**Background**

Children born with a partial palm and no fingers can often still bend the wrist. They outgrow a hand every year or two, so a costly one is seldom bought. We need a 3D-printed prosthetic right hand with a short gauntlet for the forearm, worked by the child's own body and scaled to each wearer. The maker is a small printing workshop.

**Goals**

- Hold a ball or a small bottle of up to 50 mm and 0.25 kg.
- Pinch small things up to 15 mm thick between thumb and index.
- Open by itself when the child relaxes.
- Let a parent take up at least 5 mm of wear or stretch in the drive with a household tool.

**Constraints**

- The child has no use for anything that needs charging.
- Wrist: 30° of comfortable flexion, up to 3 N m.
- Reference wearer: forearm 47 mm wide, 42 mm at the wrist; partial palm 54 mm wide and 40 mm long from the wrist axis. The other hand measures 130 mm from wrist to longest fingertip; match it within 5 mm.
- Overall length, open: 250 mm at most, to stay clear of the elbow.
- Mass: 170 g at most.
- A fingertip or the thumb must survive a 10 N knock from the side or from the back.
- Dry everyday use indoors and outdoors, up to 40 °C. No hard edges or fasteners against the skin.
- Volume: 50 a year, each to its own measure.
- Materials and bought parts: under €60 a hand.
- There is no budget for moulds or special tooling. One technician builds each hand with hand tools.

---

**What the wrist can give**

The only source of work is 30° of wrist flexion at 3 N m. Cords that cross the back of the wrist about 28 mm from its axis draw 28 × 0.524 = 14.7 mm. The total pull is 3000 / 28 = 107 N, or 21 N in each of five cords. Everything in the digits has to live on that stroke and that pull.

The loads on the structure follow. The cords lift the gauntlet's tail with 3000 / 85 = 35 N if the arm bears at the rear fixings, and with 71 N if it bears 42 mm behind the wrist. The palm strap takes an estimated 80 N. A 10 N knock near a fingertip acts 60 mm from the knuckle: 600 N mm.

**A short gauntlet on two rails**

The fingers reach 128 mm, so the length limit leaves 122 mm behind the wrist. Using all of it would cut the lift at the tail by about a fifth, but adds plastic and creeps toward the elbow. I stop the frame at 97 mm. A closed cuff would have to fit the arm all round. Two rails with a bridge over the back leave the underside to an adjustable strap.

The rails stand 55 mm apart, which leaves 47 mm between 4 mm foam faces. Each is 5.8 mm thick and 14 mm high. At the start of the gusset, 26 mm behind the wrist, half of 71 N gives 920 N mm on 189 mm³, or 5 MPa.

**Five cords without an equaliser**

A balance beam would share the pull evenly, but it spoils the pinch. When thumb and index meet they have used about 10 mm of cord each. The other three fingers would go on closing, and each can swallow nearly 19 mm: 9.3 at the knuckle and about 9.4 at the middle joint. That makes 3 × 19 + 2 × 10 = 77 mm, and five cords at 14.7 mm supply only 73. The pinch would never load up.

So each cord ends on its own fixed but adjustable pin. Braided nylon of 0.9 mm stretches about 1 mm for every 9 N, which evens out small differences. Thumb and index should meet at about 21° of wrist. The last 9° then stretch their cords by 4.4 mm, to 40 N. If one finger alone is caught, its cord can take the wrist's whole 107 N; the cord's strength is 355 N before knots.

**Fingers that close from the root**

Each finger has two hinges and one cord. The first segment should close before the tip curls, so the cord's lever at the knuckle grows from 5.2 to 8.6 mm, while a round lip holds it to between 5.1 and 6.9 mm at the middle joint. Stops allow 80° and 90°.

Turns cost force. With friction of 0.2 over 220° of wrap, 21 N falls to 9.8 N at the middle joint. At 5.1 mm that is 50 N mm; less 13 for the return elastic, 37 N mm remain, or about 1.1 N at the fingertip. A wider curve wouldn't lessen that loss, but it spares the cord from wear, so every surface that the cord slides over needs a radius of at least 2.7 mm, three cord diameters. This is missed. The lips and noses have it, but the model still has low ridges, of about 13°, where the finger grooves run into their curves at the pits and at the collar's mouths, another at the mouth of the thumb's hole, and a 0.3 mm step where the thumb's groove becomes that hole. How to blend these joins has to be worked out, and the cords then cycled to see where they wear.

A 1 mm polyurethane elastic behind both pins opens each digit. Open, it pulls about 2.5 N at 4.5 mm, or 11 N mm, against roughly 3 N mm of digit weight.

Such weak tips can't rely on squeeze alone. The finger tips droop by 42°, so they hook behind a bottle and draw it against the palm strap. The thumb swings onto the pad of the closing index.

**Hinges from stock posts**

The cost aim rules out turned pins. Aluminium 8-32 binding posts serve every pivot, and the plastic is sized to them. A fork is 12.2 mm wide on a 12.7 mm barrel, so the screw seats on the barrel and the joint stays free. The knuckle bar is 69.3 mm wide for the same reason, on a stock 69.85 mm barrel. Four 12.7 mm posts there would each take 15.5 mm of an 18 mm finger pitch with their heads, and leave 2.5 mm to join the lugs. One long post keeps the bar whole.

The tongues are 5 mm wide in 5.4 mm slots. If the slot's walls take a side knock, about 330 N mm reach the tongue at its bore, where (10 − 5.3) × 5² / 6 = 19.6 mm³ resist it: 17 MPa. A knock that drives the finger back presses the shoulder on its stop with 95 N over 7 mm², about 14 MPa.

**Straps that carry the drive**

Both straps are hook-and-loop fabric, cemented and clamped. The palm strap lies directly on the palm's roof under three large washers. One screw goes into a post and two into heat-set inserts. Drawn tight, its flap slopes by 20° and forms a wedge, whose heel keeps a held bottle from sliding toward the wrist.

The forearm strap lies in a recess of the gauntlet under three posts with washers. At 71 N its 4000 mm² of cement see 0.02 MPa. Foam covers every inner screw head: 4 mm in the gauntlet, and 2 mm in the palm, over a pierced 2 mm layer that fills in round the heads.

**Printing, cutting and brushing**

At 50 a year, each to another measure, moulds can't pay. Palm, gauntlet, digits and tensioner pins are printed in PLA, and pivot bores are drilled to 5.3 mm for the 5.16 mm barrels. The palm prints on its flat rim. The gauntlet prints on its rails, so the layers run along them. Foam and straps are cut from sheet; the foam is shaped warm.

Moulded rubber caps would need a tool for each size. Instead, liquid rubber is brushed over small printed bumps on the tips, 0.4 mm thick in three coats.

**Setting the cords**

Each cord ties to a square pin, 4.4 mm wide, in a pocket of the gauntlet. A 2.2 × 16 mm screw from the rear draws it back. Set halfway, each pin has 6.5 mm left to take up.

**Building and repair**

The tips are coated and joined to their segments. The fingers hang on the long post and the thumb follows. Then the palm strap and its foam go in. The forearm strap is clamped in the gauntlet, the pins are started, and the hand is hinged on with a washer at each side. The gauntlet's liner covers the inner heads. Elastics and cords come last, tied snug with the wrist straight. A worn cord is replaced from its knot in the back of the tip to its pin, without opening a hinge.

**Check against the brief**

- Bottle of 50 mm and 0.25 kg: to be tested. I estimate that it needs friction of 0.4 to stay. At 0.5 the grip carries 2.7 N against 2.45 N, a thin margin; if it slips, the strap needs a rubber face.
- Ball of 50 mm: not shown. The outer fingers' centre lines lie 27 mm from its middle, past its 25 mm radius, so at most their inner edges touch it, and the grip of the inner two has to be worked out.
- Pinch to 15 mm: to be tested. Estimated force is 6 N. The pads meet at 45° to their planes of motion, so a smooth object may slip out; the thumb's base must then be turned.
- Opens by itself: to be tested. The elastic gives 11 N mm against 3 of weight at the knuckle, but the cord's friction also resists it.
- Take-up of 5 mm: met with a screwdriver, 6.5 mm at the middle pin and 6.2 mm at the corner pins, where the cords run at a slant.
- No charging: met.
- Wrist to fingertip 130 ± 5 mm: met, 128 mm.
- Length 250 mm: met, 226 mm from the liner's rear edge to the fingertip.
- Fit on arm and palm: met for the reference wearer, 47 mm between the liner's faces, 43 mm where they ride over the wrist posts, 54 mm inside the palm's foam, and at least 47 mm from wrist axis to front wall for the 40 mm palm.
- Mass 170 g: to be tested; the working budget is 145 g.
- 10 N knocks: to be tested; the finger's tongue works out at 17 MPa. Sums are still due for the thumb, and for the bending stops that a knock from the back reaches.
- 40 °C: not shown. PLA softens at about 55 to 60 °C but creeps sooner, so its creep under the steady pull of straps and elastics must be measured at 40 °C. A parked car in the sun would ruin it, and the parents must be told.
- Skin contact: to be tested on the wearer before release, also with the wrist bent either way. Foam covers the inner heads and the rear edge of the palm's roof. In the middle that edge lies 12 mm behind the wrist axis, so foam that ended 4.5 mm behind the axis would leave 7.5 mm bare; and foam 23 mm to each side would leave 11.6 mm bare before each side wall, 34.6 mm out. So the collar's foam, 2 mm thick, runs back to the edge and to within 1 mm of both walls.
- €60: not costed. Stock posts, brushed rubber and printed PLA serve it, but all parts must be priced before release.
- Each to its own measure: not in the model yet, which has only the reference wearer's sizes. How it scales round stock posts is still to be settled.
- No moulds or special tooling: met; the palm's bores need only a drilling jig, which the shop can print itself.

I accept two trade-offs. The grip lasts only while the wrist stays bent. The thumb doesn't oppose the fingers round a bottle. One hazard stays open. The wrist has no stop of its own: bent back it slackens the cords, and bent further it may pinch them. The palm needs a stop against the gauntlet.

design.py (build123d, millimetres) builds the pieces and their assembly, and ends with product, the parts list, where each made piece names the folder of its shop programs. Part 1 of 2:

FILE: design.py
"""Hand frame: origin in the middle of the wrist axis, X to the fingertips, Y to the thumb, Z to the back.
A digit's segments have x along them, y along their pin and z to their back, with the origin on the rear pin."""
from functools import cache
from math import atan2, copysign, cos, degrees, pi, radians, sin, tan
from types import SimpleNamespace

from build123d import *


# ---- Binding posts: 8-32 thread, 13/64 inch barrel
POST_D, POST_THREAD, POST_PITCH = 5.16, 4.17, 0.794
HEAD_D, HEAD_H, HEAD_RIM = 9.5, 1.4, 0.5
POST_SCREW_L, SCREW_SLOT = 6.35, 1.1
PIVOT_POST_L, KNUCKLE_POST_L, PALM_POST_L, STRAP_POST_L = 12.7, 69.85, 9.53, 6.35
BORE, LEAD_IN = 5.3, 0.3  # drilled: a running fit on the barrel
WASHER_T, WRIST_WASHER = 1, (5.3, 10)  # ISO 7089 M5: bore, outside
CROWN_WASHER, SIDE_WASHER = (5.3, 15), (4.3, 12)  # ISO 7093 M5 and M4, on the palm strap
ARM_WASHER = (5.6, 12.7, 1.2)  # SAE No. 10, on the forearm strap: bore, outside, thickness
HEAD_FLATS = 7.8  # across the heads of that strap's posts, which lie between the tensioner's humps and can't turn there
INSERT_D, INSERT_L = 5.6, 4.7  # 8-32 heat-set insert, at the size of its hole

# ---- Cords
CORD_D, ELASTIC_D, KNOT_D, KNOT_L = 0.9, 1.0, 3.0, 2.5
WAY = 2.0  # width of the cord passages
TURN_R = 3 * CORD_D  # the least radius that a cord should slide over; some joins of its ways still miss it
# Cord and elastic run on eccentric cores round the pins of each first segment: their heights on the elastic's side
CORE_REAR_TOP, CORE_FRONT_GROOVE, CORE_WAIST = 4.0, 1.1, 2.9
# A round lip in the cushion holds the cord close to the front pin: its lever there is 5.1 to 6.9 mm on a finger. Behind the lip the tunnel
# opens like a funnel, so that the cord lifts off the rear pin: from 5.2 to 8.6 mm at a knuckle, and from 8.6 to 12 at the thumb's base.
# So the first segment closes before the tip does
FUNNEL_ROOF = 14  # its slope
CORD_Z, CHANNEL_Z, ELASTIC_Z, ELASTIC_ROOF = -4.45, -3.4, 4.5, 5.4  # in the tip: the cord, and the floor of its channel
KNOT_Z = (CORD_Z, CORD_Z + KNOT_D + 0.3)  # the cord's and the elastic's knot in the tip's pocket

# ---- Axes
WRIST_FLEX, KNUCKLE_X, FINGER_PITCH = 30, 63, 18
FINGER_Y = {name: (1.5 - k) * FINGER_PITCH for k, name in enumerate(("index", "middle", "ring", "little"))}
TIP_LENGTH = {"index": 38, "middle": 40, "ring": 40, "little": 35}
THUMB_AT, THUMB_TILT, THUMB_LEAN = (16, 55, 3), 50, 35  # it swings onto the pad of the closing index

# ---- Digits
TONGUE_W, SLOT_W, FORK_W = 5.0, 5.4, 12.2
BACK, HUB_PLAY = 6.2, 0.4
STOP_X, STOP_UNDER, SHOULDER = 2, 0.5, 2  # each rear tongue's shoulder butts on the front of its stop; heights over the hub
SHOULDER_R = 0.8  # rounds the shoulder's root
POCKET_D = 4.0  # holds the knots in the back of each tip
COAT, PAD_NOTCH = 0.4, 3.6
BUMP_R, BUMP_PITCH = 0.65, 2.0
TIP_SECTIONS = 15


class Digit(SimpleNamespace):
    """The sizes of a first segment and its tip."""
    __hash__ = object.__hash__


FINGER = Digit(
    length=25, hub=5, bend=0, flex=80, tip_flex=90, tip=40, outlet=29,
    cores=(4.7, 4.7), lip=(-8.5, -5.4), funnel=28,  # on the cord's side: rear and front core, the lip from the front pin, the floor's slope
    plan=[(3.5, 3.4), (7.5, 6.2), (12, 7.4), (15.5, 7.3), (19.5, 5)],  # bulge: x, half width
    side=[(6.4, -10), (4.6, 0), (3.6, 2.5), (7.5, 5.6), (10, 8), (15.5, 8), (19.5, 4.8), (19.5, -10)],
    top_half=4.5, ball=(13.3, 2.7, 11),  # the cushion on the palm side: x, z, radius
    rows=[(-12, 6.4, 6.0, 4.5), (4, 6.4, 6.0, 4.5), (14, 6.5, 6.4, 3.4), (22, 6.3, 6.8, 3), (30, 5.8, 6.0, 2.8), (38, 5.2, 5.0, 2.5)],
    # tip rows: run, half width, half height, fullness; spine: z, knee, radius, droop
    spine=(0.4, 18, 16, 42), dome=5.4,  # it hooks behind a bottle and draws it against the palm strap
    step=13, slot=14, pocket=31.5, notch=20,
    pad=[(15.3, -4.2), (18.5, -1.6, 4), (24, -1.6, 20), (44, -9)])  # the rubber's upper edge
THUMB = Digit(
    length=29, hub=6, bend=16, flex=60, tip_flex=80, tip=47, outlet=24.8,
    cores=(5.7, 3.9), lip=(-7.7, -4.4), funnel=37,
    plan=[(4.5, 3.6), (14, 8.2), (17.5, 8.2), (23, 5.2)],
    side=[(9.1, -11), (6.5, 0), (4.6, 3), (8, 6), (12.5, 9), (19, 9), (23, 6), (23, 0), (20.6, -11)],
    top_half=4.8, ball=(15, 3, 12.8),
    rows=[(-9, 6.4, 6.6, 4.5), (4, 6.4, 6.6, 4.5), (14, 6.6, 6.7, 3.6), (24, 6.7, 7.0, 3.2), (32.5, 6.3, 6.0, 3.2), (43, 5.7, 5.1, 3.2)],
    spine=(0, 19, 16, 30), dome=4,
    step=12, slot=16, pocket=33, notch=19.5,
    pad=[(14.8, -4.8), (16.5, -3.2, 1.5), (21, -3.4, 2), (24, -0.8, 2), (50, -9.5)])

# ---- Palm
RIM = -FINGER.hub  # the flat rim on which it is printed
SHELL_BASE = RIM - 2
PALM_ROWS = [(-15, 39.2, 39.2, 29.5, 2.9), (-7, 39.2, 39.2, 28.9, 2.9), (1, 39.1, 39.1, 28, 2.9), (9, 38.8, 38.6, 27, 2.9),
             (17, 39.1, 38.6, 25.7, 2.75), (25, 41.7, 40.7, 23.8, 2.5), (33, 43.6, 43.3, 21.3, 2.4), (41, 42.2, 43.8, 18.2, 2.55),
             (49, 39.2, 40.5, 14.5, 3.3), (57, 36.6, 36.9, 11.7, 5), (65, 36.3, 36.3, 11, 7), (73, 36.3, 36.3, 11, 7)]
# rows: X, half width on the little finger's side and on the thumb's, top, fullness
BELLY_ROWS = [(14, 31, 31, 12, 2.2), (21, 34.6, 33.6, 12, 2.2), (28, 37.4, 36.2, 12, 2.2), (35, 38.2, 38.2, 11, 2.2),
              (42, 36.4, 37.6, 9.5, 2.2), (49, 33.6, 35, 7.5, 2.2), (56, 29, 30, 6, 2.2)]
KNUCKLE_W = 69.3  # so that the screw seats on a stock 2-3/4 inch barrel
EAR_R, EAR_IN, EAR_T = 7, 34.6, 5
EAR_PLAN = [(-10, EAR_IN), (-10, EAR_IN + EAR_T), (6, EAR_IN + EAR_T), (14, EAR_IN + 2), (14, EAR_IN)]
ROOF_Z, ROOF_SLOPE = 23, 14  # the room under the roof, at the wrist
ARCH = [(EAR_IN, -45), (EAR_IN, -6.2, 10), (10, 0, 40), (-10, 0, 40), (-EAR_IN, -6.2, 10), (-EAR_IN, -45)]
FRONT_WALL = [(53.2, RIM - 3), (47, 13.5)]
SILL = [(-5, 24.3), (-13, 23.3)]  # the roof drops again under the collar, for a thick sill beneath the cords
BAR_TOP = [(53.4, 13), (55.8, 9.1)]
COLLAR_RISE, COLLAR_LAP = 2, 0.5
COLLAR_REAR = [(6, -36), (-12, 0), (2.5, 32), (1.3, 44)]
COLLAR_FRONT = [(16, -42), (3, 0), (16, 42)]
ROOF_GROOVE_W, ROOF_GROOVE_DEPTH = 2.4, 2.4
CORD_EXIT_PITCH = 4.8
BELL_R, BELL_TURN, BELL_THROAT, BELL_WEB = 4, 45, (2.2, 1.7), 1  # each cord leaves the collar by a mouth with a round sill and round cheeks
OUTER_GROOVE = [(4, 10.4), (12, 13.4), (21, 17), (30, 21), (39, 25), (46, 26.8)]
INNER_GROOVE = [(4, 3.5), (12, 4.7), (21, 6), (30, 7.2), (39, 8.3), (46, 8.9)]
WINDOW = [(13, 8), (30, 10.6), (46, 14.8), (46, 20.8), (40, 20.2), (30, 16.6), (13, 9.9)]
STRAP_HOLE, PALM_POST_X = (12.4, 21.9), 27  # along the roof, and across it
LAYER_RIDGE = 0.04  # the strap post's head rides on the steps of its sloping boss
SCOOP = (36, 41.6, 9.5, 2.2, 1.5)  # on each flank: X, Y, half length, half width, floor
STOP_BLOCK, STOP_BLOCK_W = [(-8.6, 3), (-8.6, 10.8, 1), (-1, 12, 4), (STOP_X, 11, 0.8), (STOP_X, 3)], 9.5
PIT_X, PIT_L, PIT_W, PIT_FLOOR = 54.2, 4.4, 4.6, 2.3
DIVE_R, DIVE_SLOPE = 4, 22  # each groove's floor curves down from its slope into its pit; a low ridge is still left where the curve begins
# Each finger's elastic runs straight from its core to a stopper knot in the pit's front wall, so it slides over no edge
KNOT_SEAT_X, KNOT_SEAT_Z, KNOT_SEAT_D, KNOT_SEAT_SILL = 57.2, 4.3, 3.6, 1
TIE_X, TIE_OFFSET, TIE_D, BAR_HOLE_X = 55, 6.8, 2.2, 58  # five spare holes in the knuckle bar, where an elastic may be tied off instead
TIE_MOUTH_Z, BAR_MOUTH_Z = 8.5, 7  # from here up their mouths lean forward at 45 degrees, which blunts the rim
NOSE, NOSE_WAY, NOSE_OPEN = (-5.6, -1.4), 1.6, 62  # the cord turns round a nose behind each knuckle, in a slot that is open below: centre, gap, slope
BOSS = [(0, -6), (-8, -7.2), (-24, -7.2), (-24, 19), (-12, 14.5), (-5.5, 9.8), (1, 6)]
BOSS_END = [(FORK_W / 2, -8), (FORK_W / 2, 8.5, 5), (3, 16), (3, 22)]
RIDGE_ROWS = [(46, 8.5, 12.5, 5.5, 10.5), (40, 2.2, 11.4, 4, 16.2), (34, 1.4, 10.4, 4, 21), (28, -1.5, 8, 10, 24.6), (22, -4, 4.5, 15, 26)]
THUMB_BAR = (-3, STOP_X, 9.2)  # its stop bar: from, to, top
THUMB_WAY = [(16, 42.4, 3), (10.4, 39.2, 9.7), (7, 36.3, 14.2), (5, 31, 20.8), (1.6, 24.5, 23.6), (-1.4, 18, 25.4),
             (-3.1, 13.4, 26.6), (-5.3, 10.6, 27.3), (-8, 2 * CORD_EXIT_PITCH, 27.6), (-11.6, 2 * CORD_EXIT_PITCH, 27.7)]
THUMB_GROOVE_OPENS = (90, 75, 45, 15, 0)  # from Z toward Y: the groove comes down the boss's back and turns onto the collar
# The cord rises from a nose in the boss, between two parallel walls, into that groove: centre, slope, length of the straight
THUMB_NOSE, THUMB_RISE, THUMB_RISE_L = (-8.2, -3.5), 73, 14
THUMB_WAY_W = 2.4  # both ways across this slot
THUMB_KNOT = (-10.5, 9.2)  # the thumb's elastic ends in a pocket on the boss's back, where a hole goes across
THUMB_KNOT_BRIDGE, THUMB_ELASTIC_SLOPE = 2.5, 21  # ahead of that pocket the groove goes on to the stop bar

# ---- Gauntlet
GAUNTLET_L, RAIL_IN, RAIL_T, RAIL_R, RAIL_NOSE = 97, 27.5, 5.8, 7, 1
RAIL_OUT = RAIL_IN + RAIL_T
BRIDGE_FRONT, BRIDGE_REAR, BRIDGE_TOP, BRIDGE_UNDER = -43, -95.5, 28.4, 22
BRIDGE_OUT = [(RAIL_OUT, 11.7, 6), (26.5, 23.3, 3), (11, BRIDGE_TOP, 3)]
BRIDGE_IN = [(RAIL_IN, 9.5, 8), (22.5, 17.8, 8), (10, BRIDGE_UNDER, 8)]
GUSSET = [(-26, RAIL_R, 12), (-39, 15, 3), (BRIDGE_FRONT, 23), (BRIDGE_FRONT, 27), (BRIDGE_FRONT - 5, 29.5)]
FRONT_LAND = [(BRIDGE_FRONT, 10, 20), (-41, 23, 3), (-36, 25)]  # takes the sharp edge off the bridge's front, over the liner
HUMP_FRONT, HUMP_HALF, HUMP_TOP, CORNER_HUMP_R, HUMP_FLARE = -79.5, 13, 38, 5, 25
TOP_WINDOW = [(-69.5, 1.2), (-53, 0.2), (-61, -4.6)]  # on each slope: X, and outward from the slope's middle
TOP_DENT, TOP_DENT_POINT = [(-77, 5.5), (-50, 5), (-50.5, -4), (-61, -12), (-71, -6)], (-61, -1, -3)
SIDE_WINDOW = [(-45.5, 14, 0.7), (-74.5, 14, 0.7), (-67, 21, 0.7)]
FACET_POST_X, CROWN_POST_X = -85, -68

# ---- Tensioner
PIN_W, PIN_L, PIN_PLAY, PIN_TRAVEL, PIN_EYE, PIN_PITCH, PIN_Z = 4.4, 18, 0.3, 13, 2.4, 7.4, 32.6
CORNER_PIN = (28.3, 26.6)
PIN_AT = {"thumb": CORNER_PIN, "index": (PIN_PITCH, PIN_Z), "middle": (0, PIN_Z), "ring": (-PIN_PITCH, PIN_Z), "little": (-CORNER_PIN[0], CORNER_PIN[1])}
PIN_REAR = HUMP_FRONT - PIN_TRAVEL / 2  # set halfway
TENSION_D, TENSION_L, TENSION_PITCH, TENSION_HEAD = 2.2, 16, 0.99, (4.2, 1.1, 2.8, 1.8)  # pan head tapping screw 2.2 x 16
PILOT_D, PILOT_L, TENSION_CLEAR = 1.8, 13.5, 2.7  # the pilot hole in each pin and the screw's way to it

# ---- Foam, and straps cut from hook-and-loop fabric
LINER_T, LINER_REAR, LINER_LEG_H = 4, -98, 13
LINER_KINK, LINER_LEG, LINER_TOE, LINER_TOE_R = -33, 40, 3.4, 100
PALM_LINER_T, STRAP_T, STRAP_PLAY, FLAP_GAP = 2, 1.5, 0.4, 0.2
CEMENT = 0.03  # between the forearm strap and its recess
STRAP_SQUEEZE, WASHER_ROOM = 0.3, 0.3  # under both straps' washers, and round them in the underlay
STRAP_HALF, STRAP_CORNER = 32.6, (-5.7, 8)  # the palm strap follows the roof, and turns down inside the walls
STRAP_ARCH = [(STRAP_HALF, -45), (STRAP_HALF, *STRAP_CORNER), *ARCH[2:4], (-STRAP_HALF, *STRAP_CORNER), (-STRAP_HALF, -45)]
PALM_LINER_EDGES = [(11, 36), (10, 38), (2.8, 45), (2.6, 45.5), (11, 45.5)]  # rear and front X at each tangent line, up to the crown
COLLAR_LINER_FRONT, COLLAR_LINER_LOW = [(8, 36), (5, 30), (2.2, 26), (1.8, 14.8), (1.2, 5)], 10  # X and Y, just behind the strap; it ends above the rails
ARM_STRAP_X, ARM_STRAP_W = -65.5, 48
ARM_STRAP_SETBACK = 7  # it steps back along the walls, which puts its rear posts 2 diameters from its edge
# Under the roof it lies higher than the liner, so that the washers are flush and each screw seats on its barrel with the strap squeezed
ARM_STRAP_LIFT, ARM_ARCH_R = BRIDGE_TOP - BRIDGE_UNDER - STRAP_POST_L + ARM_WASHER[2] - STRAP_SQUEEZE, 5
ARM_LOOP_LOW, ARM_LOOP_HIGH, ARM_LOOP_DEPTH, ARM_LOOP_R = -43.6, 41, -29, 11
ARM_INNER_END, ARM_TAB_END, ARM_TAB_ANGLE, ARM_TAB_RISE = -24.5, 45.5, 30, 5.5
ARM_UNDER_RAIL, ARM_SHOULDER = (-8.5, 3), (-11.5, 6)  # the slack loop bulges out from under the rails: Z and radius of its two turns
# Drawn tight, the palm strap is a wedge like the hand in it. Its heel stands out, and keeps what the fingers hold from sliding to the wrist
PALM_FLAP_FRONT, PALM_FLAP_Z, PALM_FLAP_SLOPE, PALM_FLAP_R, PALM_FLAP_ENDS = 57, -9.5, 20, 7, (-25.5, 23)
PALM_STRAP_EDGES = [(14, PALM_FLAP_FRONT), (14, PALM_FLAP_FRONT), (10, 51), (9.5, 49.5), (4, 47.5), (2.6, 47), (2, 47),
                    (2, 47), (2.6, 47), (4, 47.5), (9, 49.5), (9, 51), (11, PALM_FLAP_FRONT - 0.5), (11, PALM_FLAP_FRONT - 0.5)]
PALM_FLAP_CUT = [(13, -15.5), (27, -25, 20), (44, -25, 20), (58.5, -17)]
BOTTLE_D, BOTTLE_SEAT = 50, 33  # a small bottle, and how far behind the flap's front edge it settles

FLOOR = -ARM_LOOP_LOW
HAND = Plane((0, 0, FLOOR), x_dir=(-1, 0, 0), z_dir=(0, 1, 0)).location
SIDE = Plane.XZ  # sketches in x and z
ROOF = Plane((0, 0, ROOF_Z), x_dir=(0, 1, 0), z_dir=(cos(radians(ROOF_SLOPE)), 0, -sin(radians(ROOF_SLOPE))))
FLAP = Plane((PALM_FLAP_FRONT, 0, PALM_FLAP_Z), x_dir=(0, 1, 0), z_dir=(cos(radians(PALM_FLAP_SLOPE)), 0, sin(radians(PALM_FLAP_SLOPE))))
THUMB_BOSS = Plane(THUMB_AT, x_dir=(0, 1, 0), z_dir=(-cos(radians(THUMB_TILT)), 0, sin(radians(THUMB_TILT)))).location
THUMB_BASE = THUMB_BOSS * Rot(0, THUMB_LEAN, 0)


# ---------------------------------------------------------------- sketches and lofts
def corners(path):
    """Each corner of an open path: the point, its radius, the way in and the angle (left is positive)."""
    points = [Vector(*p[:2]) for p in path]
    for a, b, c, p in zip(points, points[1:], points[2:], path[1:]):
        u, v = (b - a).normalized(), (c - b).normalized()
        yield b, p[2] if len(p) == 3 else 0, u, degrees(atan2(u.cross(v).Z, u.dot(v)))


def outline(points):
    """A closed outline; a third number rounds that corner."""
    turns = []
    for corner, r, way, angle in corners([points[-1], *points, points[0]]):
        reach = r * tan(radians(abs(angle) / 2))
        turns.append((corner - way * reach, way, corner + way.rotate(Axis.Z, angle) * reach, r))
    edges = []
    for (start, way, end, r), following in zip(turns, turns[1:] + turns[:1]):
        edges += [Edge.make_tangent_arc(start, way, end)] if r else []
        edges.append(Edge.make_line(end, following[0]))
    face = Face(Wire(edges))
    return face if face.normal_at().Z > 0 else -face


def both_sides(half, axis=0):
    """Half an outline, and its mirror image in reverse."""
    return [*half, *[tuple(-v if k == axis else v for k, v in enumerate(p)) for p in half[::-1]]]


def across(profile, width, y=0):
    """A profile in x and z, drawn out along y."""
    with BuildPart() as prism:
        extrude(SIDE.offset(-y) * profile, width / 2, both=True)
    return prism.part


def upright(profile, low, high):
    """A profile in x and y, drawn out along z."""
    with BuildPart() as prism:
        extrude(Plane.XY.offset(low) * profile, high - low, dir=(0, 0, 1))
    return prism.part


def along(profile, start, end, plane=Plane.YZ):
    """A profile in y and z, drawn out along x."""
    with BuildPart() as prism:
        extrude(plane.offset(start) * profile, end - start, dir=plane.z_dir)
    return prism.part


def passage(points, d=WAY):
    """A round passage through the given points."""
    with BuildPart() as tube:
        with BuildLine() as way:
            Spline(points) if len(points) > 2 else Line(*points)
        with BuildSketch(Plane(way.line @ 0, z_dir=way.line % 0)):
            Circle(d / 2)
        sweep(path=way.line)
    return tube.part


def pin_bore(faces, y=0):
    """A bore along y for a post, with a lead-in at each of the two faces."""
    r, half = BORE / 2, faces / 2
    with BuildPart() as bore:
        with BuildSketch():
            Polygon([(u, v + y) for u, v in both_sides([(0, half + 1), (r + LEAD_IN, half + 1), (r + LEAD_IN, half), (r, half - LEAD_IN)], 1)])
        revolve(axis=Axis.Y)
    return bore.part


def turned(x, z, angle):
    """A point of a segment after it has bent toward the palm."""
    return x * cos(radians(angle)) + z * sin(radians(angle)), z * cos(radians(angle)) - x * sin(radians(angle))


def oval_point(angle, half_a, half_b, fullness):
    """On an oval that is an ellipse at fullness 2 and nearly square at 6."""
    c, s = cos(angle), sin(angle)
    reach = (abs(c) ** fullness + abs(s) ** fullness) ** (-1 / fullness)
    return half_a * reach * c, half_b * reach * s


def oval(half_a, half_b, fullness):
    with BuildSketch() as sketch:
        with BuildLine():
            Spline([oval_point(k * pi / 12, half_a, half_b, fullness) for k in range(24)], periodic=True)
        make_face()
    return sketch.sketch


def vault(rows, wider=0, higher=0):
    """A solid arch along X through the rows."""
    with BuildPart() as solid:
        for x, low, high, top, fullness in rows:
            points = [oval_point(k * pi / 16, (low + high) / 2 + wider, top + higher - SHELL_BASE, fullness) for k in range(17)]
            with BuildSketch(Plane.YZ.offset(x)):
                with BuildLine():
                    arch = Spline([(y + (high - low) / 2, z + SHELL_BASE) for y, z in points], tangents=[(0, 1), (0, -1)], tangent_scalars=[1, 1])
                    Line(arch @ 1, arch @ 0)
                make_face()
        loft()
    return solid.part


def first_hit(solid, start, toward):
    """Where a ray first meets the solid: the point and the normal there."""
    return min(solid.find_intersection_points(Axis(start, toward)), key=lambda hit: (hit[0] - Vector(start)).length)


def left_of(way):
    return Vector(-way.Y, way.X).normalized()


def on_turn(centre, r, heading):
    """Where a path that goes round a centre has that heading; r is positive if it turns left."""
    return centre[0] + r * sin(radians(heading)), centre[1] - r * cos(radians(heading))


def wrapped(centre, r, start, end, before, after):
    """Three corners of a path that comes at one heading, goes round a centre, and leaves at another heading."""
    come, go = [Vector(1, 0).rotate(Axis.Z, heading) for heading in (start, end)]
    corner = Vector(on_turn(centre, copysign(r, end - start), start)) + come * r * tan(radians(abs(end - start) / 2))
    return [tuple(corner - come * before)[:2], (corner.X, corner.Y, r), tuple(corner + go * after)[:2]]


def shifted(path, gap):
    """The path that runs beside this one, gap to its left."""
    ends = [Vector(*p) + left_of(Vector(*b[:2]) - Vector(*a[:2])) * gap for p, a, b in ((path[0], *path[:2]), (path[-1], *path[-2:]))]
    bends = [(b + (left_of(u) - u * tan(radians(angle / 2))) * gap, r - copysign(1, angle) * gap) for b, r, u, angle in corners(path)]
    return [(ends[0].X, ends[0].Y), *[(p.X, p.Y, r) for p, r in bends], (ends[1].X, ends[1].Y)]


def band(path, start, end):
    """The section of a sheet that lies between two distances to the left of a path."""
    return outline(shifted(path, start) + shifted(path, end)[::-1])


def folds(path, plane):
    """The bends of a path that lies in a plane: each as its axis, the way from there to its start, its radius and its angle."""
    for b, r, u, angle in corners(path):
        inward = left_of(u) * copysign(1, angle)
        centre = b - u * r * tan(radians(abs(angle) / 2)) + inward * r
        yield Axis(plane.from_local_coords(centre), plane.z_dir), plane.from_local_coords(-inward) - plane.origin, r, angle


def ruling(fold, share):
    """The line across a sheet part of the way round a bend: a point, the direction and the inward normal."""
    axis, outward, r, angle = fold
    outward = outward.rotate(Axis((0, 0, 0), axis.direction), angle * share)
    return axis.position + outward * r, axis.direction, -outward


def reach_to(line, x):
    """How far along a line across a sheet that X lies."""
    point, direction, _ = line
    return (x - point.X) / direction.X


def sheet(first, bends, last, edges, thickness):
    """A bent sheet whose edges pass the given X at its first line, at both ends of each bend and at its last line."""
    def section(line, span):
        point, direction, inward = line
        a, b = [point + direction * reach for reach in span]
        return Face(Wire.make_polygon([a, b, b + inward * thickness, a + inward * thickness]))

    lines = [first, *[ruling(fold, end) for fold in bends for end in (0, 1)], last]
    spans = [[reach_to(line, x) for x in edge] for line, edge in zip(lines, edges)]
    with BuildPart() as piece:
        for k in range(len(lines) - 1):
            if k % 2 == 0:
                loft([section(lines[j], spans[j]) for j in (k, k + 1)], ruled=True)
            else:
                loft([section(ruling(bends[k // 2], j / 6), [a + (b - a) * j / 6 for a, b in zip(spans[k], spans[k + 1])]) for j in range(7)])
    return piece.part


# ---------------------------------------------------------------- digits
def socket(hub, flex, top):
    """The room for a tongue that points along +x, under the given top line. Its lip stops the tongue after flex degrees."""
    with BuildSketch() as room:
        Circle(hub + HUB_PLAY)
        add(outline([*top, (25, top[-1][1]), (25, -25), turned(25, -hub, flex), turned(0.5, -hub, flex), (top[0][0], 1)]))
    return room.sketch


def cores(digit):
    """The rear and the front core of a first segment: centre and radius."""
    tops = (CORE_REAR_TOP, digit.hub - CORE_FRONT_GROOVE)
    return [((x, (above - below) / 2), (above + below) / 2) for x, above, below in zip((0, digit.length), tops, digit.cores)]


def make_segment(digit):
    """First segment: a faceted bulge between two grooved tongues."""
    hub, length = digit.hub, digit.length
    nose = [(length + x, z) for x, z in (turned(hub, BACK, digit.bend), turned(hub, 0, digit.bend))]
    widest = max(half for _, half in digit.plan)
    top = max(z for _, z in digit.side)
    with BuildSketch() as tongues:
        with Locations((length / 2, 0)):
            SlotCenterToCenter(length, 2 * hub)
        add(outline([(STOP_X, 0), (length, 0), nose[1], (*nose[0], 0.5), (length + BACK * tan(radians(digit.bend / 2)), BACK),
                     (length / 2, BACK), (length / 2, hub + SHOULDER), (STOP_X, hub + SHOULDER)]))
        fillet(tongues.vertices().sort_by_distance((STOP_X, hub))[0], SHOULDER_R)
    with BuildSketch() as cord_ways:  # cord on the palm side, elastic on the back
        lip = (length + digit.lip[0], digit.lip[1])
        floor = wrapped(lip, TURN_R, digit.funnel, -90, length, 12)
        add(outline([(-10, floor[0][1]), *floor, (length + 10, floor[-1][1]),
                     (length + 10, hub + 1), (digit.outlet, hub + 1), (digit.outlet, ELASTIC_ROOF), (STOP_X, ELASTIC_ROOF), (STOP_X, hub + 1), (-10, hub + 1)]))
        for centre, r in cores(digit):
            with Locations(centre):
                Circle(r, mode=Mode.SUBTRACT)
        roof = wrapped(lip, TURN_R + WAY, FUNNEL_ROOF, -25, lip[0] + 1, 5)
        add(outline([*roof, (length, CORE_WAIST), (0, CORE_WAIST)]), mode=Mode.SUBTRACT)
    with BuildPart() as segment:
        add(upright(outline(both_sides(digit.plan, 1)), -12, 12))
        add(across(outline(digit.side), 20), mode=Mode.INTERSECT)
        add(along(outline(both_sides([(widest + 0.3, -12), (widest + 0.3, -2), (digit.top_half, top), (digit.top_half, 12)])), 0, length), mode=Mode.INTERSECT)
        with Locations((digit.ball[0], 0, digit.ball[1])):
            Sphere(digit.ball[2], rotation=(0, 90, 0), mode=Mode.INTERSECT)
        with Locations((0, 0, 0), (length, 0, 0)):  # room for the forks
            Cylinder(hub + HUB_PLAY, 20, rotation=(90, 0, 0), mode=Mode.SUBTRACT)
        add(across(tongues.sketch, TONGUE_W))
        add(across(cord_ways.sketch, WAY), mode=Mode.SUBTRACT)
        with Locations((digit.outlet, 0, BACK)):  # where the elastic comes out
            Cylinder(WAY / 2 + 0.5, 4, mode=Mode.SUBTRACT)
        with Locations((0, 0, 0), (length, 0, 0)):
            add(pin_bore(TONGUE_W), mode=Mode.SUBTRACT)
    return segment.part


def on_spine(digit, run):
    """The plane across a tip at that distance along its spine, which runs straight, bends at the knee and runs on."""
    z, knee, radius, droop = digit.spine
    angle = min(max(degrees((run - knee) / radius), 0), droop)
    bent = Pos(knee, 0, z - radius) * Rot(0, angle, 0) * Pos(run - knee - radians(angle) * radius, 0, radius)
    return Plane(bent * Plane.YZ.location)


@cache
def tip_body(digit, grow=0):
    """The tip's outer form, grown or shrunk all over; its sections are evenly spaced, so that it doesn't ripple."""
    (first, *_), (last, end_w, end_h, end_fullness) = digit.rows[0], digit.rows[-1]
    sections = []
    for k in range(TIP_SECTIONS + 1):
        run = first + (last - first) * k / TIP_SECTIONS
        a, b = next((a, b) for a, b in zip(digit.rows, digit.rows[1:]) if run <= b[0])
        half_w, half_h, fullness = [u + (v - u) * (run - a[0]) / (b[0] - a[0]) for u, v in zip(a[1:], b[1:])]
        sections.append((run, half_w + grow, half_h + grow, fullness))
    for angle in map(radians, (31, 57, 80)):
        sections.append((last + (digit.dome + grow) * sin(angle), (end_w + grow) * cos(angle), (end_h + grow) * cos(angle), end_fullness))
    with BuildPart() as body:
        for run, *size in sections:
            with BuildSketch(on_spine(digit, run)):
                add(oval(*size))
        loft()
    return body.part


def pad_zone(digit):
    """What the rubber covers: the palm side of the tip, with a notch for the cord."""
    start, end, half = digit.pad[0][0], digit.pad[-1][0], PAD_NOTCH / 2
    with BuildPart() as zone:
        add(across(outline([*digit.pad, (end, -25), (start, -25)]), 20))
        add(upright(outline(both_sides([(digit.notch, half, 1.6), (start, half, 1.5), (start, 9.5), (end, 9.5)], 1)), -30, 5), mode=Mode.INTERSECT)
    return zone.part


@cache
def bumps(digit):
    """The places of the grip bumps on the tip's palm side, each with z outward."""
    places = []
    for row in range(int((digit.tip - 4 - digit.pad[0][0]) / BUMP_PITCH)):
        x = digit.pad[0][0] + (row + 1) * BUMP_PITCH
        for column in range(-2, 3 - row % 2):
            y = (column + row % 2 / 2) * BUMP_PITCH * 1.1
            if x > digit.notch + 1.2 or abs(y) > PAD_NOTCH / 2 + 1.2:
                point, normal = first_hit(tip_body(digit), (x, y, -30), (0, 0, 1))
                places.append(Plane(point - normal * BUMP_R / 2, z_dir=normal).location)
    return places


@cache
def bumpy_tip(digit, grow=0):
    """The tip's outer form with its bumps: as printed, or grown by the rubber."""
    with BuildPart() as form:
        add(tip_body(digit, grow))
        with Locations([place * Pos(0, 0, grow) for place in bumps(digit)]):
            Sphere(BUMP_R, rotation=(90, 0, -90))
    return form.part


def make_pad(digit):
    """The coat of rubber, as it has dried on the tip."""
    with BuildPart() as pad:
        add(bumpy_tip(digit, COAT))
        add(pad_zone(digit), mode=Mode.INTERSECT)
        add(bumpy_tip(digit), mode=Mode.SUBTRACT)
    return pad.part


def make_tip(digit, length):
    """Forked tip with a flat back, grip bumps and a pocket for the knots."""
    hub, shift = digit.hub, length - digit.tip
    slot_end, channel_end, pocket = digit.slot + shift, digit.notch + shift - 0.9, digit.pocket + shift
    with BuildSketch() as flank:
        Circle(hub)
        add(outline([(0, -hub), (hub, -hub), (hub + 5, -hub - 1.5), (hub + 5, -25), (50, -25), (50, BACK), (0.3, BACK), turned(0, hub, -30), (0, 0)]))
    with BuildPart() as tip:
        with Locations((shift, 0, 0)):
            add(bumpy_tip(digit))
        add(across(flank.sketch, 20), mode=Mode.INTERSECT)
        for side in (1, -1):  # flats for the post's heads
            flat = [(-15, FORK_W / 2), (digit.step + shift - 1, FORK_W / 2), (digit.step + shift + 2, 9), (-15, 9)]
            add(upright(outline([(x, side * y) for x, y in flat]), -12, 12), mode=Mode.SUBTRACT)
        slot = socket(hub, digit.bend + digit.tip_flex, [(-hub, BACK + 1)])  # its end meets the tongue's nose when straight
        with Locations(Rot(0, 0, 180)):
            add(across(slot, SLOT_W), mode=Mode.SUBTRACT)
        add(across(outline([(0, CHANNEL_Z), (channel_end, CHANNEL_Z), (channel_end, -15), (0, -15)]), WAY), mode=Mode.SUBTRACT)
        add(passage([(channel_end - 1, 0, CORD_Z), (pocket, 0, CORD_Z)], WAY - 0.2), mode=Mode.SUBTRACT)
        add(across(outline([(0, 3.2), (slot_end, 2.6), (slot_end, 10), (0, 10)]), WAY), mode=Mode.SUBTRACT)
        add(passage([(slot_end - 2, 0, ELASTIC_Z - 0.3), (pocket, 0, KNOT_Z[1])], WAY - 0.2), mode=Mode.SUBTRACT)
        with Locations((pocket, 0, CORD_Z - KNOT_D / 2 - 0.1)):
            Cylinder(POCKET_D / 2, 20, align=(Align.CENTER, Align.CENTER, Align.MIN), mode=Mode.SUBTRACT)
        add(pin_bore(FORK_W), mode=Mode.SUBTRACT)
    return tip.part


def make_finger_segment():
    return make_segment(FINGER)


def make_thumb_segment():
    return make_segment(THUMB)


def make_index_tip():
    return make_tip(FINGER, TIP_LENGTH["index"])


def make_long_tip():
    return make_tip(FINGER, TIP_LENGTH["middle"])


def make_little_tip():
    return make_tip(FINGER, TIP_LENGTH["little"])


def make_thumb_tip():
    return make_tip(THUMB, THUMB.tip)


def make_finger_pad():
    return make_pad(FINGER)


def make_thumb_pad():
    return make_pad(THUMB)


# ---------------------------------------------------------------- palm
@cache
def groove_floor():
    return vault(PALM_ROWS, -ROOF_GROOVE_DEPTH, -ROOF_GROOVE_DEPTH)


@cache
def groove_way(finger):
    """The floor of a finger's groove over the back of the palm, from the rear edge to its pit."""
    y = FINGER_Y[finger]
    run = [(x, copysign(v, y)) for x, v in (OUTER_GROOVE if abs(y) > FINGER_PITCH else INNER_GROOVE)]
    leaves = (1 - list(FINGER_Y).index(finger)) * CORD_EXIT_PITCH
    plan = [(-13, leaves), (-5, leaves + 0.35 * (run[0][1] - leaves)), *run, (dive_x(), y), (PIT_X - PIT_L / 2 + 1, y)]
    return [(x, v, first_hit(groove_floor(), (x, v, 50), (0, 0, -1))[0].Z) for x, v in plan]


def dive_x():
    """Where the grooves begin to curve down into their pits."""
    return PIT_X - PIT_L / 2 - DIVE_R * (1 - sin(radians(DIVE_SLOPE)))


def dive_centre(finger):
    return PIT_X - PIT_L / 2 - DIVE_R, groove_way(finger)[-2][2] - DIVE_R * cos(radians(DIVE_SLOPE))


def knuckle_way(finger):
    """A finger's cord dives from its groove into the pit, and goes down and round the nose."""
    nose = (KNUCKLE_X + NOSE[0], NOSE[1])
    dive = wrapped(dive_centre(finger), DIVE_R + 0.1, -DIVE_SLOPE, -80, 3, 5)
    inner, outer = wrapped(nose, TURN_R, -90, 0, 7, 6), wrapped(nose, TURN_R + NOSE_WAY, -78, -NOSE_OPEN, 5.5, 6)
    with BuildSketch() as profile:
        add(outline([*dive, (PIT_X, dive[-1][1]), (PIT_X, dive[0][1] + 5), (dive[0][0], dive[0][1] + 5)]))
        add(outline([*inner, (inner[-1][0], outer[-1][1]), *outer[::-1]]))
    return across(profile.sketch, WAY, FINGER_Y[finger])


def cord_exit(name):
    """Where a cord's floor meets the collar's rear face."""
    (x0, y, z0), (x1, _, z1) = [(x, y, z - WAY / 2) for x, y, z in THUMB_WAY[:-3:-1]] if name == "thumb" else groove_way(name)[:2]
    x = Edge.make_three_point_arc(*COLLAR_REAR[:3]).intersect(Axis((0, y, 0), (-1, 0, 0)))[0].X
    return x, y, z0 + (z1 - z0) * (x + BELL_R * sin(radians(BELL_TURN)) - x0) / (x1 - x0)


def bell_mouth():
    """The mouth of a cord's way, opening to -x; origin on the level of the way's floor."""
    (width, height), throat = BELL_THROAT, BELL_R * sin(radians(BELL_TURN))
    sill = wrapped((throat, 0.1 - BELL_R), BELL_R, 180, 180 + BELL_TURN, 2.5, 3)
    cheek = wrapped((throat, -width / 2 - BELL_R), BELL_R, 180, 180 + BELL_TURN - 10, 2, 3)
    with BuildPart() as mouth:
        add(across(outline([*sill, (sill[-1][0], height), (sill[0][0], height)]), CORD_EXIT_PITCH - BELL_WEB))
        add(upright(outline(both_sides(cheek, 1)), -5, 5), mode=Mode.INTERSECT)
    return mouth.part


def tie_y(finger):
    """The holes of index and middle finger lie side by side, and so do those of ring and little finger."""
    y = FINGER_Y[finger]
    return y + copysign(TIE_OFFSET, copysign(FINGER_PITCH, y) - y)


def palm_strap_seats():
    """On the roof's underside, with z square into it: the strap's fixing at the crown, and one on each slope."""
    (y1, depth, _), (y0, _, _) = ARCH[1:3]
    roof, (x, y) = Plane(ROOF.origin, x_dir=ROOF.z_dir, z_dir=ROOF.y_dir).location, STRAP_HOLE
    slopes = [Pos(x, side * y, depth * (y - y0) / (y1 - y0)) * Rot(side * degrees(atan2(depth, y1 - y0)), 0, 0) for side in (1, -1)]
    return [roof * seat for seat in (Pos(PALM_POST_X, 0, 0), *slopes)]


def palm_post_seat():
    """Under the head of the palm strap's post, whose screw seats on the barrel when the strap is squeezed."""
    return palm_strap_seats()[0] * Pos(0, 0, PALM_POST_L - WASHER_T - STRAP_T + STRAP_SQUEEZE)


def palm_room():
    with BuildPart() as room:
        add(along(outline(ARCH), -30, 70, ROOF))
        add(vault(BELLY_ROWS))
        add(across(outline([*FRONT_WALL, (FRONT_WALL[1][0], SILL[0][1]), *SILL, (-30, SILL[1][1]), (-30, FRONT_WALL[0][1])]), 100), mode=Mode.INTERSECT)
    return room.part


def thumb_boss():
    """The forked stem of the thumb, with its stop bar, and the ridge that leads its cord to the collar."""
    start, end, top = THUMB_BAR
    with BuildSketch() as profile:
        Circle(THUMB.hub)
        add(outline(BOSS))
    with BuildPart() as stem:
        add(across(profile.sketch, 20))
        add(along(outline(both_sides(BOSS_END)), -30, 15), mode=Mode.INTERSECT)
        with Locations(Rot(0, THUMB_LEAN, 0)):
            add(across(outline([(start, 3.5), (end, 3.5), (end, top, 1), (start, top, 1.5)]), FORK_W - 2))
    with BuildPart() as boss:
        for y, x0, x1, z0, z1 in RIDGE_ROWS:
            with BuildSketch(SIDE.offset(-y)):
                with Locations(((x0 + x1) / 2, (z0 + z1) / 2)):
                    RectangleRounded(x1 - x0, z1 - z0, 1.8)
        loft()
        add(stem.part.moved(THUMB_BOSS))
    return boss.part


def thumb_elastic(x):
    """On the straight line from the thumb's knot to its rear core, in the boss's frame."""
    return x, 0, THUMB_KNOT[1] - (x - THUMB_KNOT[0]) * tan(radians(THUMB_ELASTIC_SLOPE))


def thumb_slot():
    """The cord's way through the boss, of one width round the nose and up to the groove on the boss's back."""
    top, bottom = BOSS[3][1] + 5, BOSS[1][1] - 2
    inner = wrapped(THUMB_NOSE, TURN_R, -THUMB_RISE, 10, THUMB_RISE_L, 4)
    outer = wrapped(THUMB_NOSE, TURN_R + THUMB_WAY_W, -THUMB_RISE, -45, THUMB_RISE_L + 4, 5)
    groove = [(THUMB_KNOT[0], top), (THUMB_KNOT[0], THUMB_KNOT[1] + KNOT_D / 2)]
    return across(outline([*inner, (0, bottom), *outer[::-1], *groove]), THUMB_WAY_W)


def make_palm():
    hub = FINGER.hub
    with BuildSketch() as band_plan:
        with BuildLine():
            ThreePointArc(*COLLAR_FRONT)
            Polyline(COLLAR_FRONT[2], (-14, COLLAR_FRONT[2][1]), (-14, COLLAR_FRONT[0][1]), COLLAR_FRONT[0])
        make_face()
    with BuildPart() as collar:  # bridges the grooves at the wrist
        add(vault(PALM_ROWS[:6], -1, COLLAR_RISE))
        add(upright(band_plan.sketch, 1, 40), mode=Mode.INTERSECT)
        add(vault(PALM_ROWS[:7], -COLLAR_LAP - 1.5, -COLLAR_LAP), mode=Mode.SUBTRACT)
    with BuildSketch() as behind:
        with BuildLine():
            ThreePointArc(*COLLAR_REAR[:3])
            Polyline(*COLLAR_REAR[2:], (COLLAR_REAR[3][0], 70), (-30, 70), (-30, -50), (COLLAR_REAR[0][0], -50), COLLAR_REAR[0])
        make_face()
    with BuildSketch() as ahead:
        add(outline([*BAR_TOP, tuple(Vector(KNUCKLE_X, 0) + Vector(*turned(0, hub, 32)))[:2], (KNUCKLE_X, 0), (KNUCKLE_X, RIM - 5), (80, RIM - 5), (80, 20), (BAR_TOP[0][0], 20)]))
        with Locations((KNUCKLE_X, 0)):
            Circle(hub, mode=Mode.SUBTRACT)
    with BuildSketch() as ear:
        Circle(EAR_R)
        add(outline([(0, -EAR_R), (15, -EAR_R), (15, EAR_R + 1), (0, EAR_R)]))

    with BuildPart() as palm:
        add(vault(PALM_ROWS))
        for finger in FINGER_Y:
            for x, y, z in groove_way(finger):
                with BuildSketch(Plane.YZ.offset(x)):
                    with Locations((y, z)):
                        Rectangle(ROOF_GROOVE_W, 3 * ROOF_GROOVE_DEPTH, align=(Align.CENTER, Align.MIN))
            loft(mode=Mode.SUBTRACT)
        add(collar.part)
        add(thumb_boss())
        add(upright(behind.sketch, -20, 40), mode=Mode.SUBTRACT)
        add(across(ahead.sketch, 100), mode=Mode.SUBTRACT)
        for side in (1, -1):
            seat = [(KNUCKLE_X - 5, KNUCKLE_W / 2), (80, KNUCKLE_W / 2), (80, 45), (KNUCKLE_X - 18, 45)]
            add(upright(outline([(x, side * y) for x, y in seat]), -10, 20), mode=Mode.SUBTRACT)
            with BuildSketch(Plane.XY.offset(SCOOP[4])):
                with Locations((SCOOP[0], side * SCOOP[1])):
                    Ellipse(*SCOOP[2:4])
            extrude(amount=20, mode=Mode.SUBTRACT)
            add(upright(outline([(x, side * y) for x, y in WINDOW]), 0, 40), mode=Mode.SUBTRACT)
        add(palm_room(), mode=Mode.SUBTRACT)
        split(bisect_by=Plane.XY.offset(RIM))

        # Knuckles: stop block, slot, pit and the ways of cord and elastic
        under_block = [(-STOP_X, hub + STOP_UNDER)]
        with Locations([(KNUCKLE_X, y, 0) for y in FINGER_Y.values()]):
            add(across(outline(STOP_BLOCK), STOP_BLOCK_W))
            add(across(socket(hub, FINGER.flex, under_block), SLOT_W), mode=Mode.SUBTRACT)
        with BuildSketch(Plane.XY.offset(PIT_FLOOR)):
            with Locations([(PIT_X, y) for y in FINGER_Y.values()]):
                RectangleRounded(PIT_L, PIT_W, 1)
        extrude(amount=15, mode=Mode.SUBTRACT)
        add([knuckle_way(finger) for finger in FINGER_Y], mode=Mode.SUBTRACT)
        for d, end in ((KNOT_SEAT_D, KNOT_SEAT_X), (WAY, KNUCKLE_X)):
            with BuildSketch(Plane.YZ.offset(PIT_X)):
                with Locations([(y, KNOT_SEAT_Z) for y in FINGER_Y.values()]):
                    Circle(d / 2)
            extrude(amount=end - PIT_X, mode=Mode.SUBTRACT)
        with Locations([(KNOT_SEAT_X + KNOT_SEAT_SILL, y, KNOT_SEAT_Z) for y in FINGER_Y.values()]):
            Box(hub, WAY + 0.4, hub, align=(Align.MIN, Align.CENTER, Align.MAX), mode=Mode.SUBTRACT)
        with Locations((BAR_HOLE_X, 0, BAR_MOUTH_Z), *[(TIE_X, tie_y(finger), TIE_MOUTH_Z) for finger in FINGER_Y]):
            Cylinder(TIE_D / 2, 30, mode=Mode.SUBTRACT)
            Cylinder(WAY / 2, 4, rotation=(0, 45, 0), align=(Align.CENTER, Align.CENTER, Align.MIN), mode=Mode.SUBTRACT)
        with Locations((KNUCKLE_X, 0, 0)):
            add(pin_bore(KNUCKLE_W), mode=Mode.SUBTRACT)

        # Thumb: slot, bore, the elastic's way and pocket, the cord's way and its groove along the collar
        open_back = [(-THUMB.hub - HUB_PLAY, 12), (THUMB_BAR[0], 12), (THUMB_BAR[0], THUMB.hub + STOP_UNDER)]
        with Locations(THUMB_BASE):
            add(across(socket(THUMB.hub, THUMB.flex, open_back), SLOT_W), mode=Mode.SUBTRACT)
            add(pin_bore(FORK_W), mode=Mode.SUBTRACT)
        with Locations(THUMB_BOSS):
            (knot_x, knot_z), bridge = THUMB_KNOT, THUMB_KNOT[0] + POCKET_D / 2 + THUMB_KNOT_BRIDGE
            add(passage([thumb_elastic(knot_x), thumb_elastic(0)]), mode=Mode.SUBTRACT)
            with Locations((knot_x, 0, knot_z - KNOT_D / 2 - 0.1)):
                Cylinder(POCKET_D / 2, 12, align=(Align.CENTER, Align.CENTER, Align.MIN), mode=Mode.SUBTRACT)
            with Locations((knot_x, 0, knot_z + 0.5)):
                Cylinder(WAY / 2, 2 * FORK_W, rotation=(90, 0, 0), mode=Mode.SUBTRACT)
            with Locations((bridge, 0, thumb_elastic(bridge)[2] - WAY)):
                Box(-bridge - 1, THUMB_WAY_W, 8, align=(Align.MIN, Align.CENTER, Align.MIN), mode=Mode.SUBTRACT)
            add(thumb_slot(), mode=Mode.SUBTRACT)
        for opens, before, point, after in zip(THUMB_GROOVE_OPENS, THUMB_WAY, THUMB_WAY[1:], THUMB_WAY[2:]):
            heading = Vector(after) - Vector(before)
            with BuildSketch(Plane(point, x_dir=Vector(0, 0, 1).rotate(Axis.X, -opens).cross(heading), z_dir=heading)):
                with Locations((0, -WAY / 2 - 0.3)):
                    Rectangle(ROOF_GROOVE_W + 0.2, 9, align=(Align.CENTER, Align.MIN))
        loft(mode=Mode.SUBTRACT)
        add(passage([(Vector(THUMB_WAY[4]) + Vector(THUMB_WAY[5]) * 2) / 3, *THUMB_WAY[5:]]), mode=Mode.SUBTRACT)
        with Locations([cord_exit(name) for name in (*FINGER_Y, "thumb")]):
            add(bell_mouth(), mode=Mode.SUBTRACT)

        # The strap's post, on a low boss, and the holes for its two inserts
        with Locations(palm_post_seat()):
            Cylinder(HEAD_D / 2 + 0.2, 3, align=(Align.CENTER, Align.CENTER, Align.MAX))
            Cylinder(BORE / 2, 20, mode=Mode.SUBTRACT)
        with Locations(palm_strap_seats()[1:]):
            Cylinder(INSERT_D / 2, 20, mode=Mode.SUBTRACT)

        # Wrist: ears, bores, and room for the outer head under the thumb
        for side in (-1, 1):
            with BuildPart():
                add(across(ear.sketch, 100))
                add(upright(outline([(x, side * y) for x, y in EAR_PLAN]), RIM, 10), mode=Mode.INTERSECT)
            add(pin_bore(EAR_T, side * (EAR_IN + EAR_T / 2)), mode=Mode.SUBTRACT)
        with Locations((0, EAR_IN + EAR_T + 10, 0)):
            Cylinder(HEAD_D / 2 + 0.5, 20, rotation=(90, 0, 0), mode=Mode.SUBTRACT)
    return palm.part


# ---------------------------------------------------------------- gauntlet
def arm_strap_arch():
    """The forearm strap's outer face inside the gauntlet: it lies on the liner along the walls, and higher under the roof."""
    roof = shifted(liner_path(), -STRAP_T - ARM_STRAP_LIFT)[2:4]
    return both_sides([shifted(liner_path(), -STRAP_T)[1], *[(y, z, ARM_ARCH_R) for y, z, _ in roof]])


def arm_strap_path():
    """The forearm strap's outer face: from its inner end across the front, under a rail, round the gauntlet's inside, and back to the pull tab."""
    wall, outer, outer_r = RAIL_IN + STRAP_T, ARM_LOOP_DEPTH - STRAP_T - FLAP_GAP, ARM_LOOP_R + STRAP_T + FLAP_GAP
    tab = ARM_LOOP_HIGH - ARM_LOOP_R + outer_r * tan(radians(ARM_TAB_ANGLE / 2))
    return [(ARM_INNER_END, ARM_LOOP_DEPTH), (ARM_LOOP_HIGH, ARM_LOOP_DEPTH, ARM_LOOP_R), (ARM_LOOP_HIGH, *ARM_SHOULDER), (wall, *ARM_UNDER_RAIL), *arm_strap_arch(),
            (-wall, *ARM_UNDER_RAIL), (ARM_LOOP_LOW, *ARM_SHOULDER), (ARM_LOOP_LOW, outer, outer_r),
            (tab, outer, outer_r), (ARM_TAB_END, outer + (ARM_TAB_END - tab) * tan(radians(ARM_TAB_ANGLE)))]


def arm_strap_reach(play=0):
    """The room between the forearm strap's two edges, which step back along the straight of each wall."""
    under_rail, wall_top = list(folds(arm_strap_path(), Plane.YZ))[2:4]
    low, high = ruling(under_rail, 1)[0].Z, ruling(wall_top, 0)[0].Z
    edge = both_sides([(ARM_STRAP_W / 2 + play, z) for z in (-40, low, high, 40)])
    return across(outline([(ARM_STRAP_X + x - ARM_STRAP_SETBACK * (z > low), z) for x, z in edge]), 120)

def slope_seat(side):
    """On the middle line of one of the bridge's two slopes."""
    (y0, z0, _), (y1, z1, _) = BRIDGE_IN[1:]
    return Pos(0, side * (y0 + y1) / 2, (z0 + z1) / 2) * Rot(-side * degrees(atan2(z1 - z0, y0 - y1)), 0, 0) * Pos(0, 0, BRIDGE_TOP - BRIDGE_UNDER)


def gauntlet_post_seats():
    """Under the heads of the forearm strap's posts: one on each slope and one on the crown."""
    return [*[slope_seat(side) * Pos(FACET_POST_X, 0, 0) for side in (1, -1)], Pos(CROWN_POST_X, 0, BRIDGE_TOP)]


def flatted_head(play=0):
    with BuildSketch() as plan:
        Circle(HEAD_D / 2 + play)
        Rectangle(2 * HEAD_D, HEAD_FLATS + 2 * play, mode=Mode.INTERSECT)
    return plan.sketch


def make_gauntlet():
    with BuildSketch() as flank:
        add(outline([(RAIL_NOSE, -RAIL_R), (RAIL_NOSE, RAIL_R), *GUSSET, (BRIDGE_REAR, GUSSET[-1][1]), (BRIDGE_REAR, 20), (-GAUNTLET_L, RAIL_R), (-GAUNTLET_L, -RAIL_R, 3)]))
        with Locations((RAIL_NOSE, 0)):
            Circle(RAIL_R)
    with BuildSketch() as humps:
        with Locations((0, BRIDGE_TOP - 2)):
            add(oval(HUMP_HALF, HUMP_TOP - BRIDGE_TOP + 2, 3.2))
        for side in (1, -1):
            with Locations((side * CORNER_PIN[0], CORNER_PIN[1] - 3)):
                SlotCenterToCenter(6, 2 * CORNER_HUMP_R, rotation=90)
            with Locations(Pos(side * CORNER_PIN[0], CORNER_PIN[1]) * Rot(0, 0, -side * HUMP_FLARE)):  # its inner flank leans into the slope
                Rectangle(CORNER_HUMP_R, 6, align=(Align.MAX if side > 0 else Align.MIN, Align.MAX))
    with BuildPart() as housing:
        add(along(humps.sketch, BRIDGE_REAR, HUMP_FRONT))
        fillet(housing.edges().group_by(Axis.X)[-1], 0.8)
    with BuildPart() as recess:
        foot = (RAIL_IN + STRAP_T, -12)
        add(along(outline(shifted([foot, *arm_strap_arch(), (-foot[0], foot[1])], -CEMENT)), -100, 10))
        add(arm_strap_reach(STRAP_PLAY), mode=Mode.INTERSECT)
    with BuildPart() as gauntlet:
        add(along(outline(both_sides([(RAIL_OUT, -10), *BRIDGE_OUT])), -100, 10))
        add(across(flank.sketch, 80), mode=Mode.INTERSECT)
        add(housing.part)
        add(along(outline(both_sides([(RAIL_IN, -12), *BRIDGE_IN])), -100, 10), mode=Mode.SUBTRACT)
        add(upright(outline(both_sides(FRONT_LAND, 1)), 0, BRIDGE_TOP), mode=Mode.SUBTRACT)

        # The strap lies in a recess under the bridge and down both walls
        add(recess.part, mode=Mode.SUBTRACT)

        # Windows of the star
        for side in (1, -1):
            with BuildPart(mode=Mode.PRIVATE) as window:
                x, y, z = TOP_DENT_POINT
                loft([Pos(0, 0, 0.5) * outline([(u, side * v) for u, v in TOP_DENT]), Vertex(x, side * y, z)], ruled=True)
                add(upright(outline([(u, side * v) for u, v in TOP_WINDOW]), -10, 0))
            add(window.part.moved(slope_seat(side)), mode=Mode.SUBTRACT)
            add(across(outline(SIDE_WINDOW), 16, side * 30), mode=Mode.SUBTRACT)
            add(pin_bore(RAIL_T, side * (RAIL_IN + RAIL_T / 2)), mode=Mode.SUBTRACT)

        # Tensioner pockets, and the holes for its screws
        with BuildSketch(Plane.YZ.offset(HUMP_FRONT + 1)):
            with Locations(*PIN_AT.values()):
                RectangleRounded(PIN_W + 2 * PIN_PLAY, PIN_W + 2 * PIN_PLAY, 0.5)
        extrude(amount=-PIN_TRAVEL - 1, mode=Mode.SUBTRACT)
        with BuildSketch(Plane.YZ.offset(BRIDGE_REAR)):
            with Locations(*PIN_AT.values()):
                Circle(TENSION_CLEAR / 2)
        extrude(amount=5, mode=Mode.SUBTRACT)
        with Locations(gauntlet_post_seats()):
            Cylinder(BORE / 2, 16, mode=Mode.SUBTRACT)
            add(upright(flatted_head(0.2), 0, 12), mode=Mode.SUBTRACT)
    return gauntlet.part


def make_tensioner_pin():
    """Square, so that it can't turn: a pilot hole at the rear and an eye at the front."""
    with BuildPart() as pin:
        with BuildSketch(Plane.YZ):
            Rectangle(PIN_W, PIN_W)
        extrude(amount=PIN_L)
        chamfer(pin.edges(), LEAD_IN)
        with BuildSketch(Plane.YZ):
            Circle(PILOT_D / 2)
        extrude(amount=PILOT_L, mode=Mode.SUBTRACT)
        with Locations((PIN_L - PIN_EYE, 0, 0)):
            Cylinder(WAY / 2 - 0.1, 2 * PIN_W, mode=Mode.SUBTRACT)
    return pin.part


# ---------------------------------------------------------------- foam and straps
def liner_path():
    return both_sides([(RAIL_IN, -RAIL_R), *BRIDGE_IN])


def liner_leg_path():
    """A leg of the liner seen from the back: it toes in, to ride over the wrist post's head."""
    forward, inward = turned(LINER_LEG, 0, LINER_TOE)
    return [(LINER_KINK + forward, RAIL_IN + inward), (LINER_KINK, RAIL_IN, LINER_TOE_R), (BRIDGE_FRONT, RAIL_IN)]


def make_gauntlet_liner():
    with BuildPart() as leg:
        add(upright(band(liner_leg_path(), 0, LINER_T), -RAIL_R, LINER_LEG_H - RAIL_R))
        fillet(leg.edges().filter_by(lambda edge: abs(edge.length - LINER_T) < 0.01 and edge.center().X > 0), LINER_LEG_H / 2 - 0.5)
    with BuildPart() as liner:
        add(along(band(liner_path(), 0, LINER_T), LINER_REAR, BRIDGE_FRONT))
        add(leg.part)
        mirror(leg.part, about=Plane.XZ)
    return liner.part


def palm_foam_sheet(layer):
    """One of the two layers of foam between the palm strap and the wearer's hand: 0 lies on the strap, 1 on the skin."""
    bends = list(folds(shifted(STRAP_ARCH, STRAP_T + layer * PALM_LINER_T), ROOF))
    ends = [ruling(bends[0], 0), ruling(bends[-1], 1)]
    first, last = [(point - ROOF.y_dir * PALM_LINER_T, direction, normal) for point, direction, normal in ends]
    return first, bends, last, PALM_LINER_EDGES + PALM_LINER_EDGES[::-1], PALM_LINER_T


def palm_strap_holes():
    return list(zip(palm_strap_seats(), (CROWN_WASHER[0], SIDE_WASHER[0], SIDE_WASHER[0])))


def underlay_holes():
    return [(seat, d + 2 * WASHER_ROOM) for seat, d in zip(palm_strap_seats(), (CROWN_WASHER[1], SIDE_WASHER[1], SIDE_WASHER[1]))]


def underlay_notch():
    """Opens the crown's hole to the rear edge, where only a thin strip would be left."""
    seat, d = underlay_holes()[0]
    return upright(outline(both_sides([(0, d / 2), (-PALM_POST_X, d / 2)], 1)), -5, 5).moved(seat)


def make_palm_underlay():
    """Fills in round the strap's washers and screw heads, so that they don't stand out under the liner"""
    with BuildPart() as underlay:
        add(sheet(*palm_foam_sheet(0)))
        for seat, d in underlay_holes():
            with Locations(seat):
                Cylinder(d / 2, 10, mode=Mode.SUBTRACT)
        add(underlay_notch(), mode=Mode.SUBTRACT)
    return underlay.part


def make_palm_liner():
    """Lies unbroken on the back of the wearer's hand."""
    with BuildPart() as liner:
        add(sheet(*palm_foam_sheet(1)))
    return liner.part


def collar_room(depth):
    """The room under the collar, that deep below its roof and sill."""
    (front, high), (rear, low) = SILL
    with BuildPart() as room:
        add(along(outline(shifted(ARCH, depth)), -30, 20, ROOF))
        add(across(outline([(rear, 0), (15, 0), (15, high - depth), (front, high - depth), (rear, low - depth)]), 100), mode=Mode.INTERSECT)
    return room.part


def make_collar_liner():
    """Pads the collar from the strap back to the roof's rear edge, all the way between the side walls."""
    with BuildSketch() as plan:
        with BuildLine():
            ThreePointArc(*COLLAR_REAR[:3])
            Polyline(*COLLAR_REAR[2:], *both_sides(COLLAR_LINER_FRONT, 1), COLLAR_REAR[0])
        make_face()
    with BuildPart() as liner:
        add(collar_room(0))
        add(upright(plan.sketch, COLLAR_LINER_LOW, 30), mode=Mode.INTERSECT)
        add(collar_room(PALM_LINER_T), mode=Mode.SUBTRACT)
    return liner.part


def palm_strap_sheet():
    """From the outer flap round the thumb's side, along the roof, and back beneath that flap."""
    lap = STRAP_T + FLAP_GAP
    outer = [(PALM_FLAP_ENDS[0], 0), (STRAP_HALF, 0, PALM_FLAP_R), (STRAP_HALF, 20)]
    inner = [(-STRAP_HALF, 20), (-STRAP_HALF, lap, PALM_FLAP_R - lap), (PALM_FLAP_ENDS[1], lap)]
    bends = [*folds(outer, FLAP), *folds(STRAP_ARCH, ROOF), *folds(inner, FLAP)]
    first, last = [(FLAP.from_local_coords(end), FLAP.z_dir, FLAP.y_dir) for end in (outer[0], inner[-1])]
    return first, bends, last, PALM_STRAP_EDGES, STRAP_T


def palm_flap_cut():
    """What is clipped off the outer flap's end."""
    beyond = PALM_FLAP_ENDS[0] - 2
    plan = [*PALM_FLAP_CUT, (PALM_FLAP_CUT[-1][0], beyond), (PALM_FLAP_CUT[0][0], beyond)]
    on_flap = outline([((x - PALM_FLAP_FRONT) / FLAP.z_dir.X, *rest) for x, *rest in plan])
    return upright(on_flap, -1, STRAP_T + FLAP_GAP / 2).moved(Plane(FLAP.origin, x_dir=FLAP.z_dir, z_dir=FLAP.y_dir).location)


def make_palm_strap():
    with BuildPart() as strap:
        add(sheet(*palm_strap_sheet()))
        add(palm_flap_cut(), mode=Mode.SUBTRACT)
        for seat, d in palm_strap_holes():
            with Locations(seat):
                Cylinder(d / 2, 10, mode=Mode.SUBTRACT)
    return strap.part
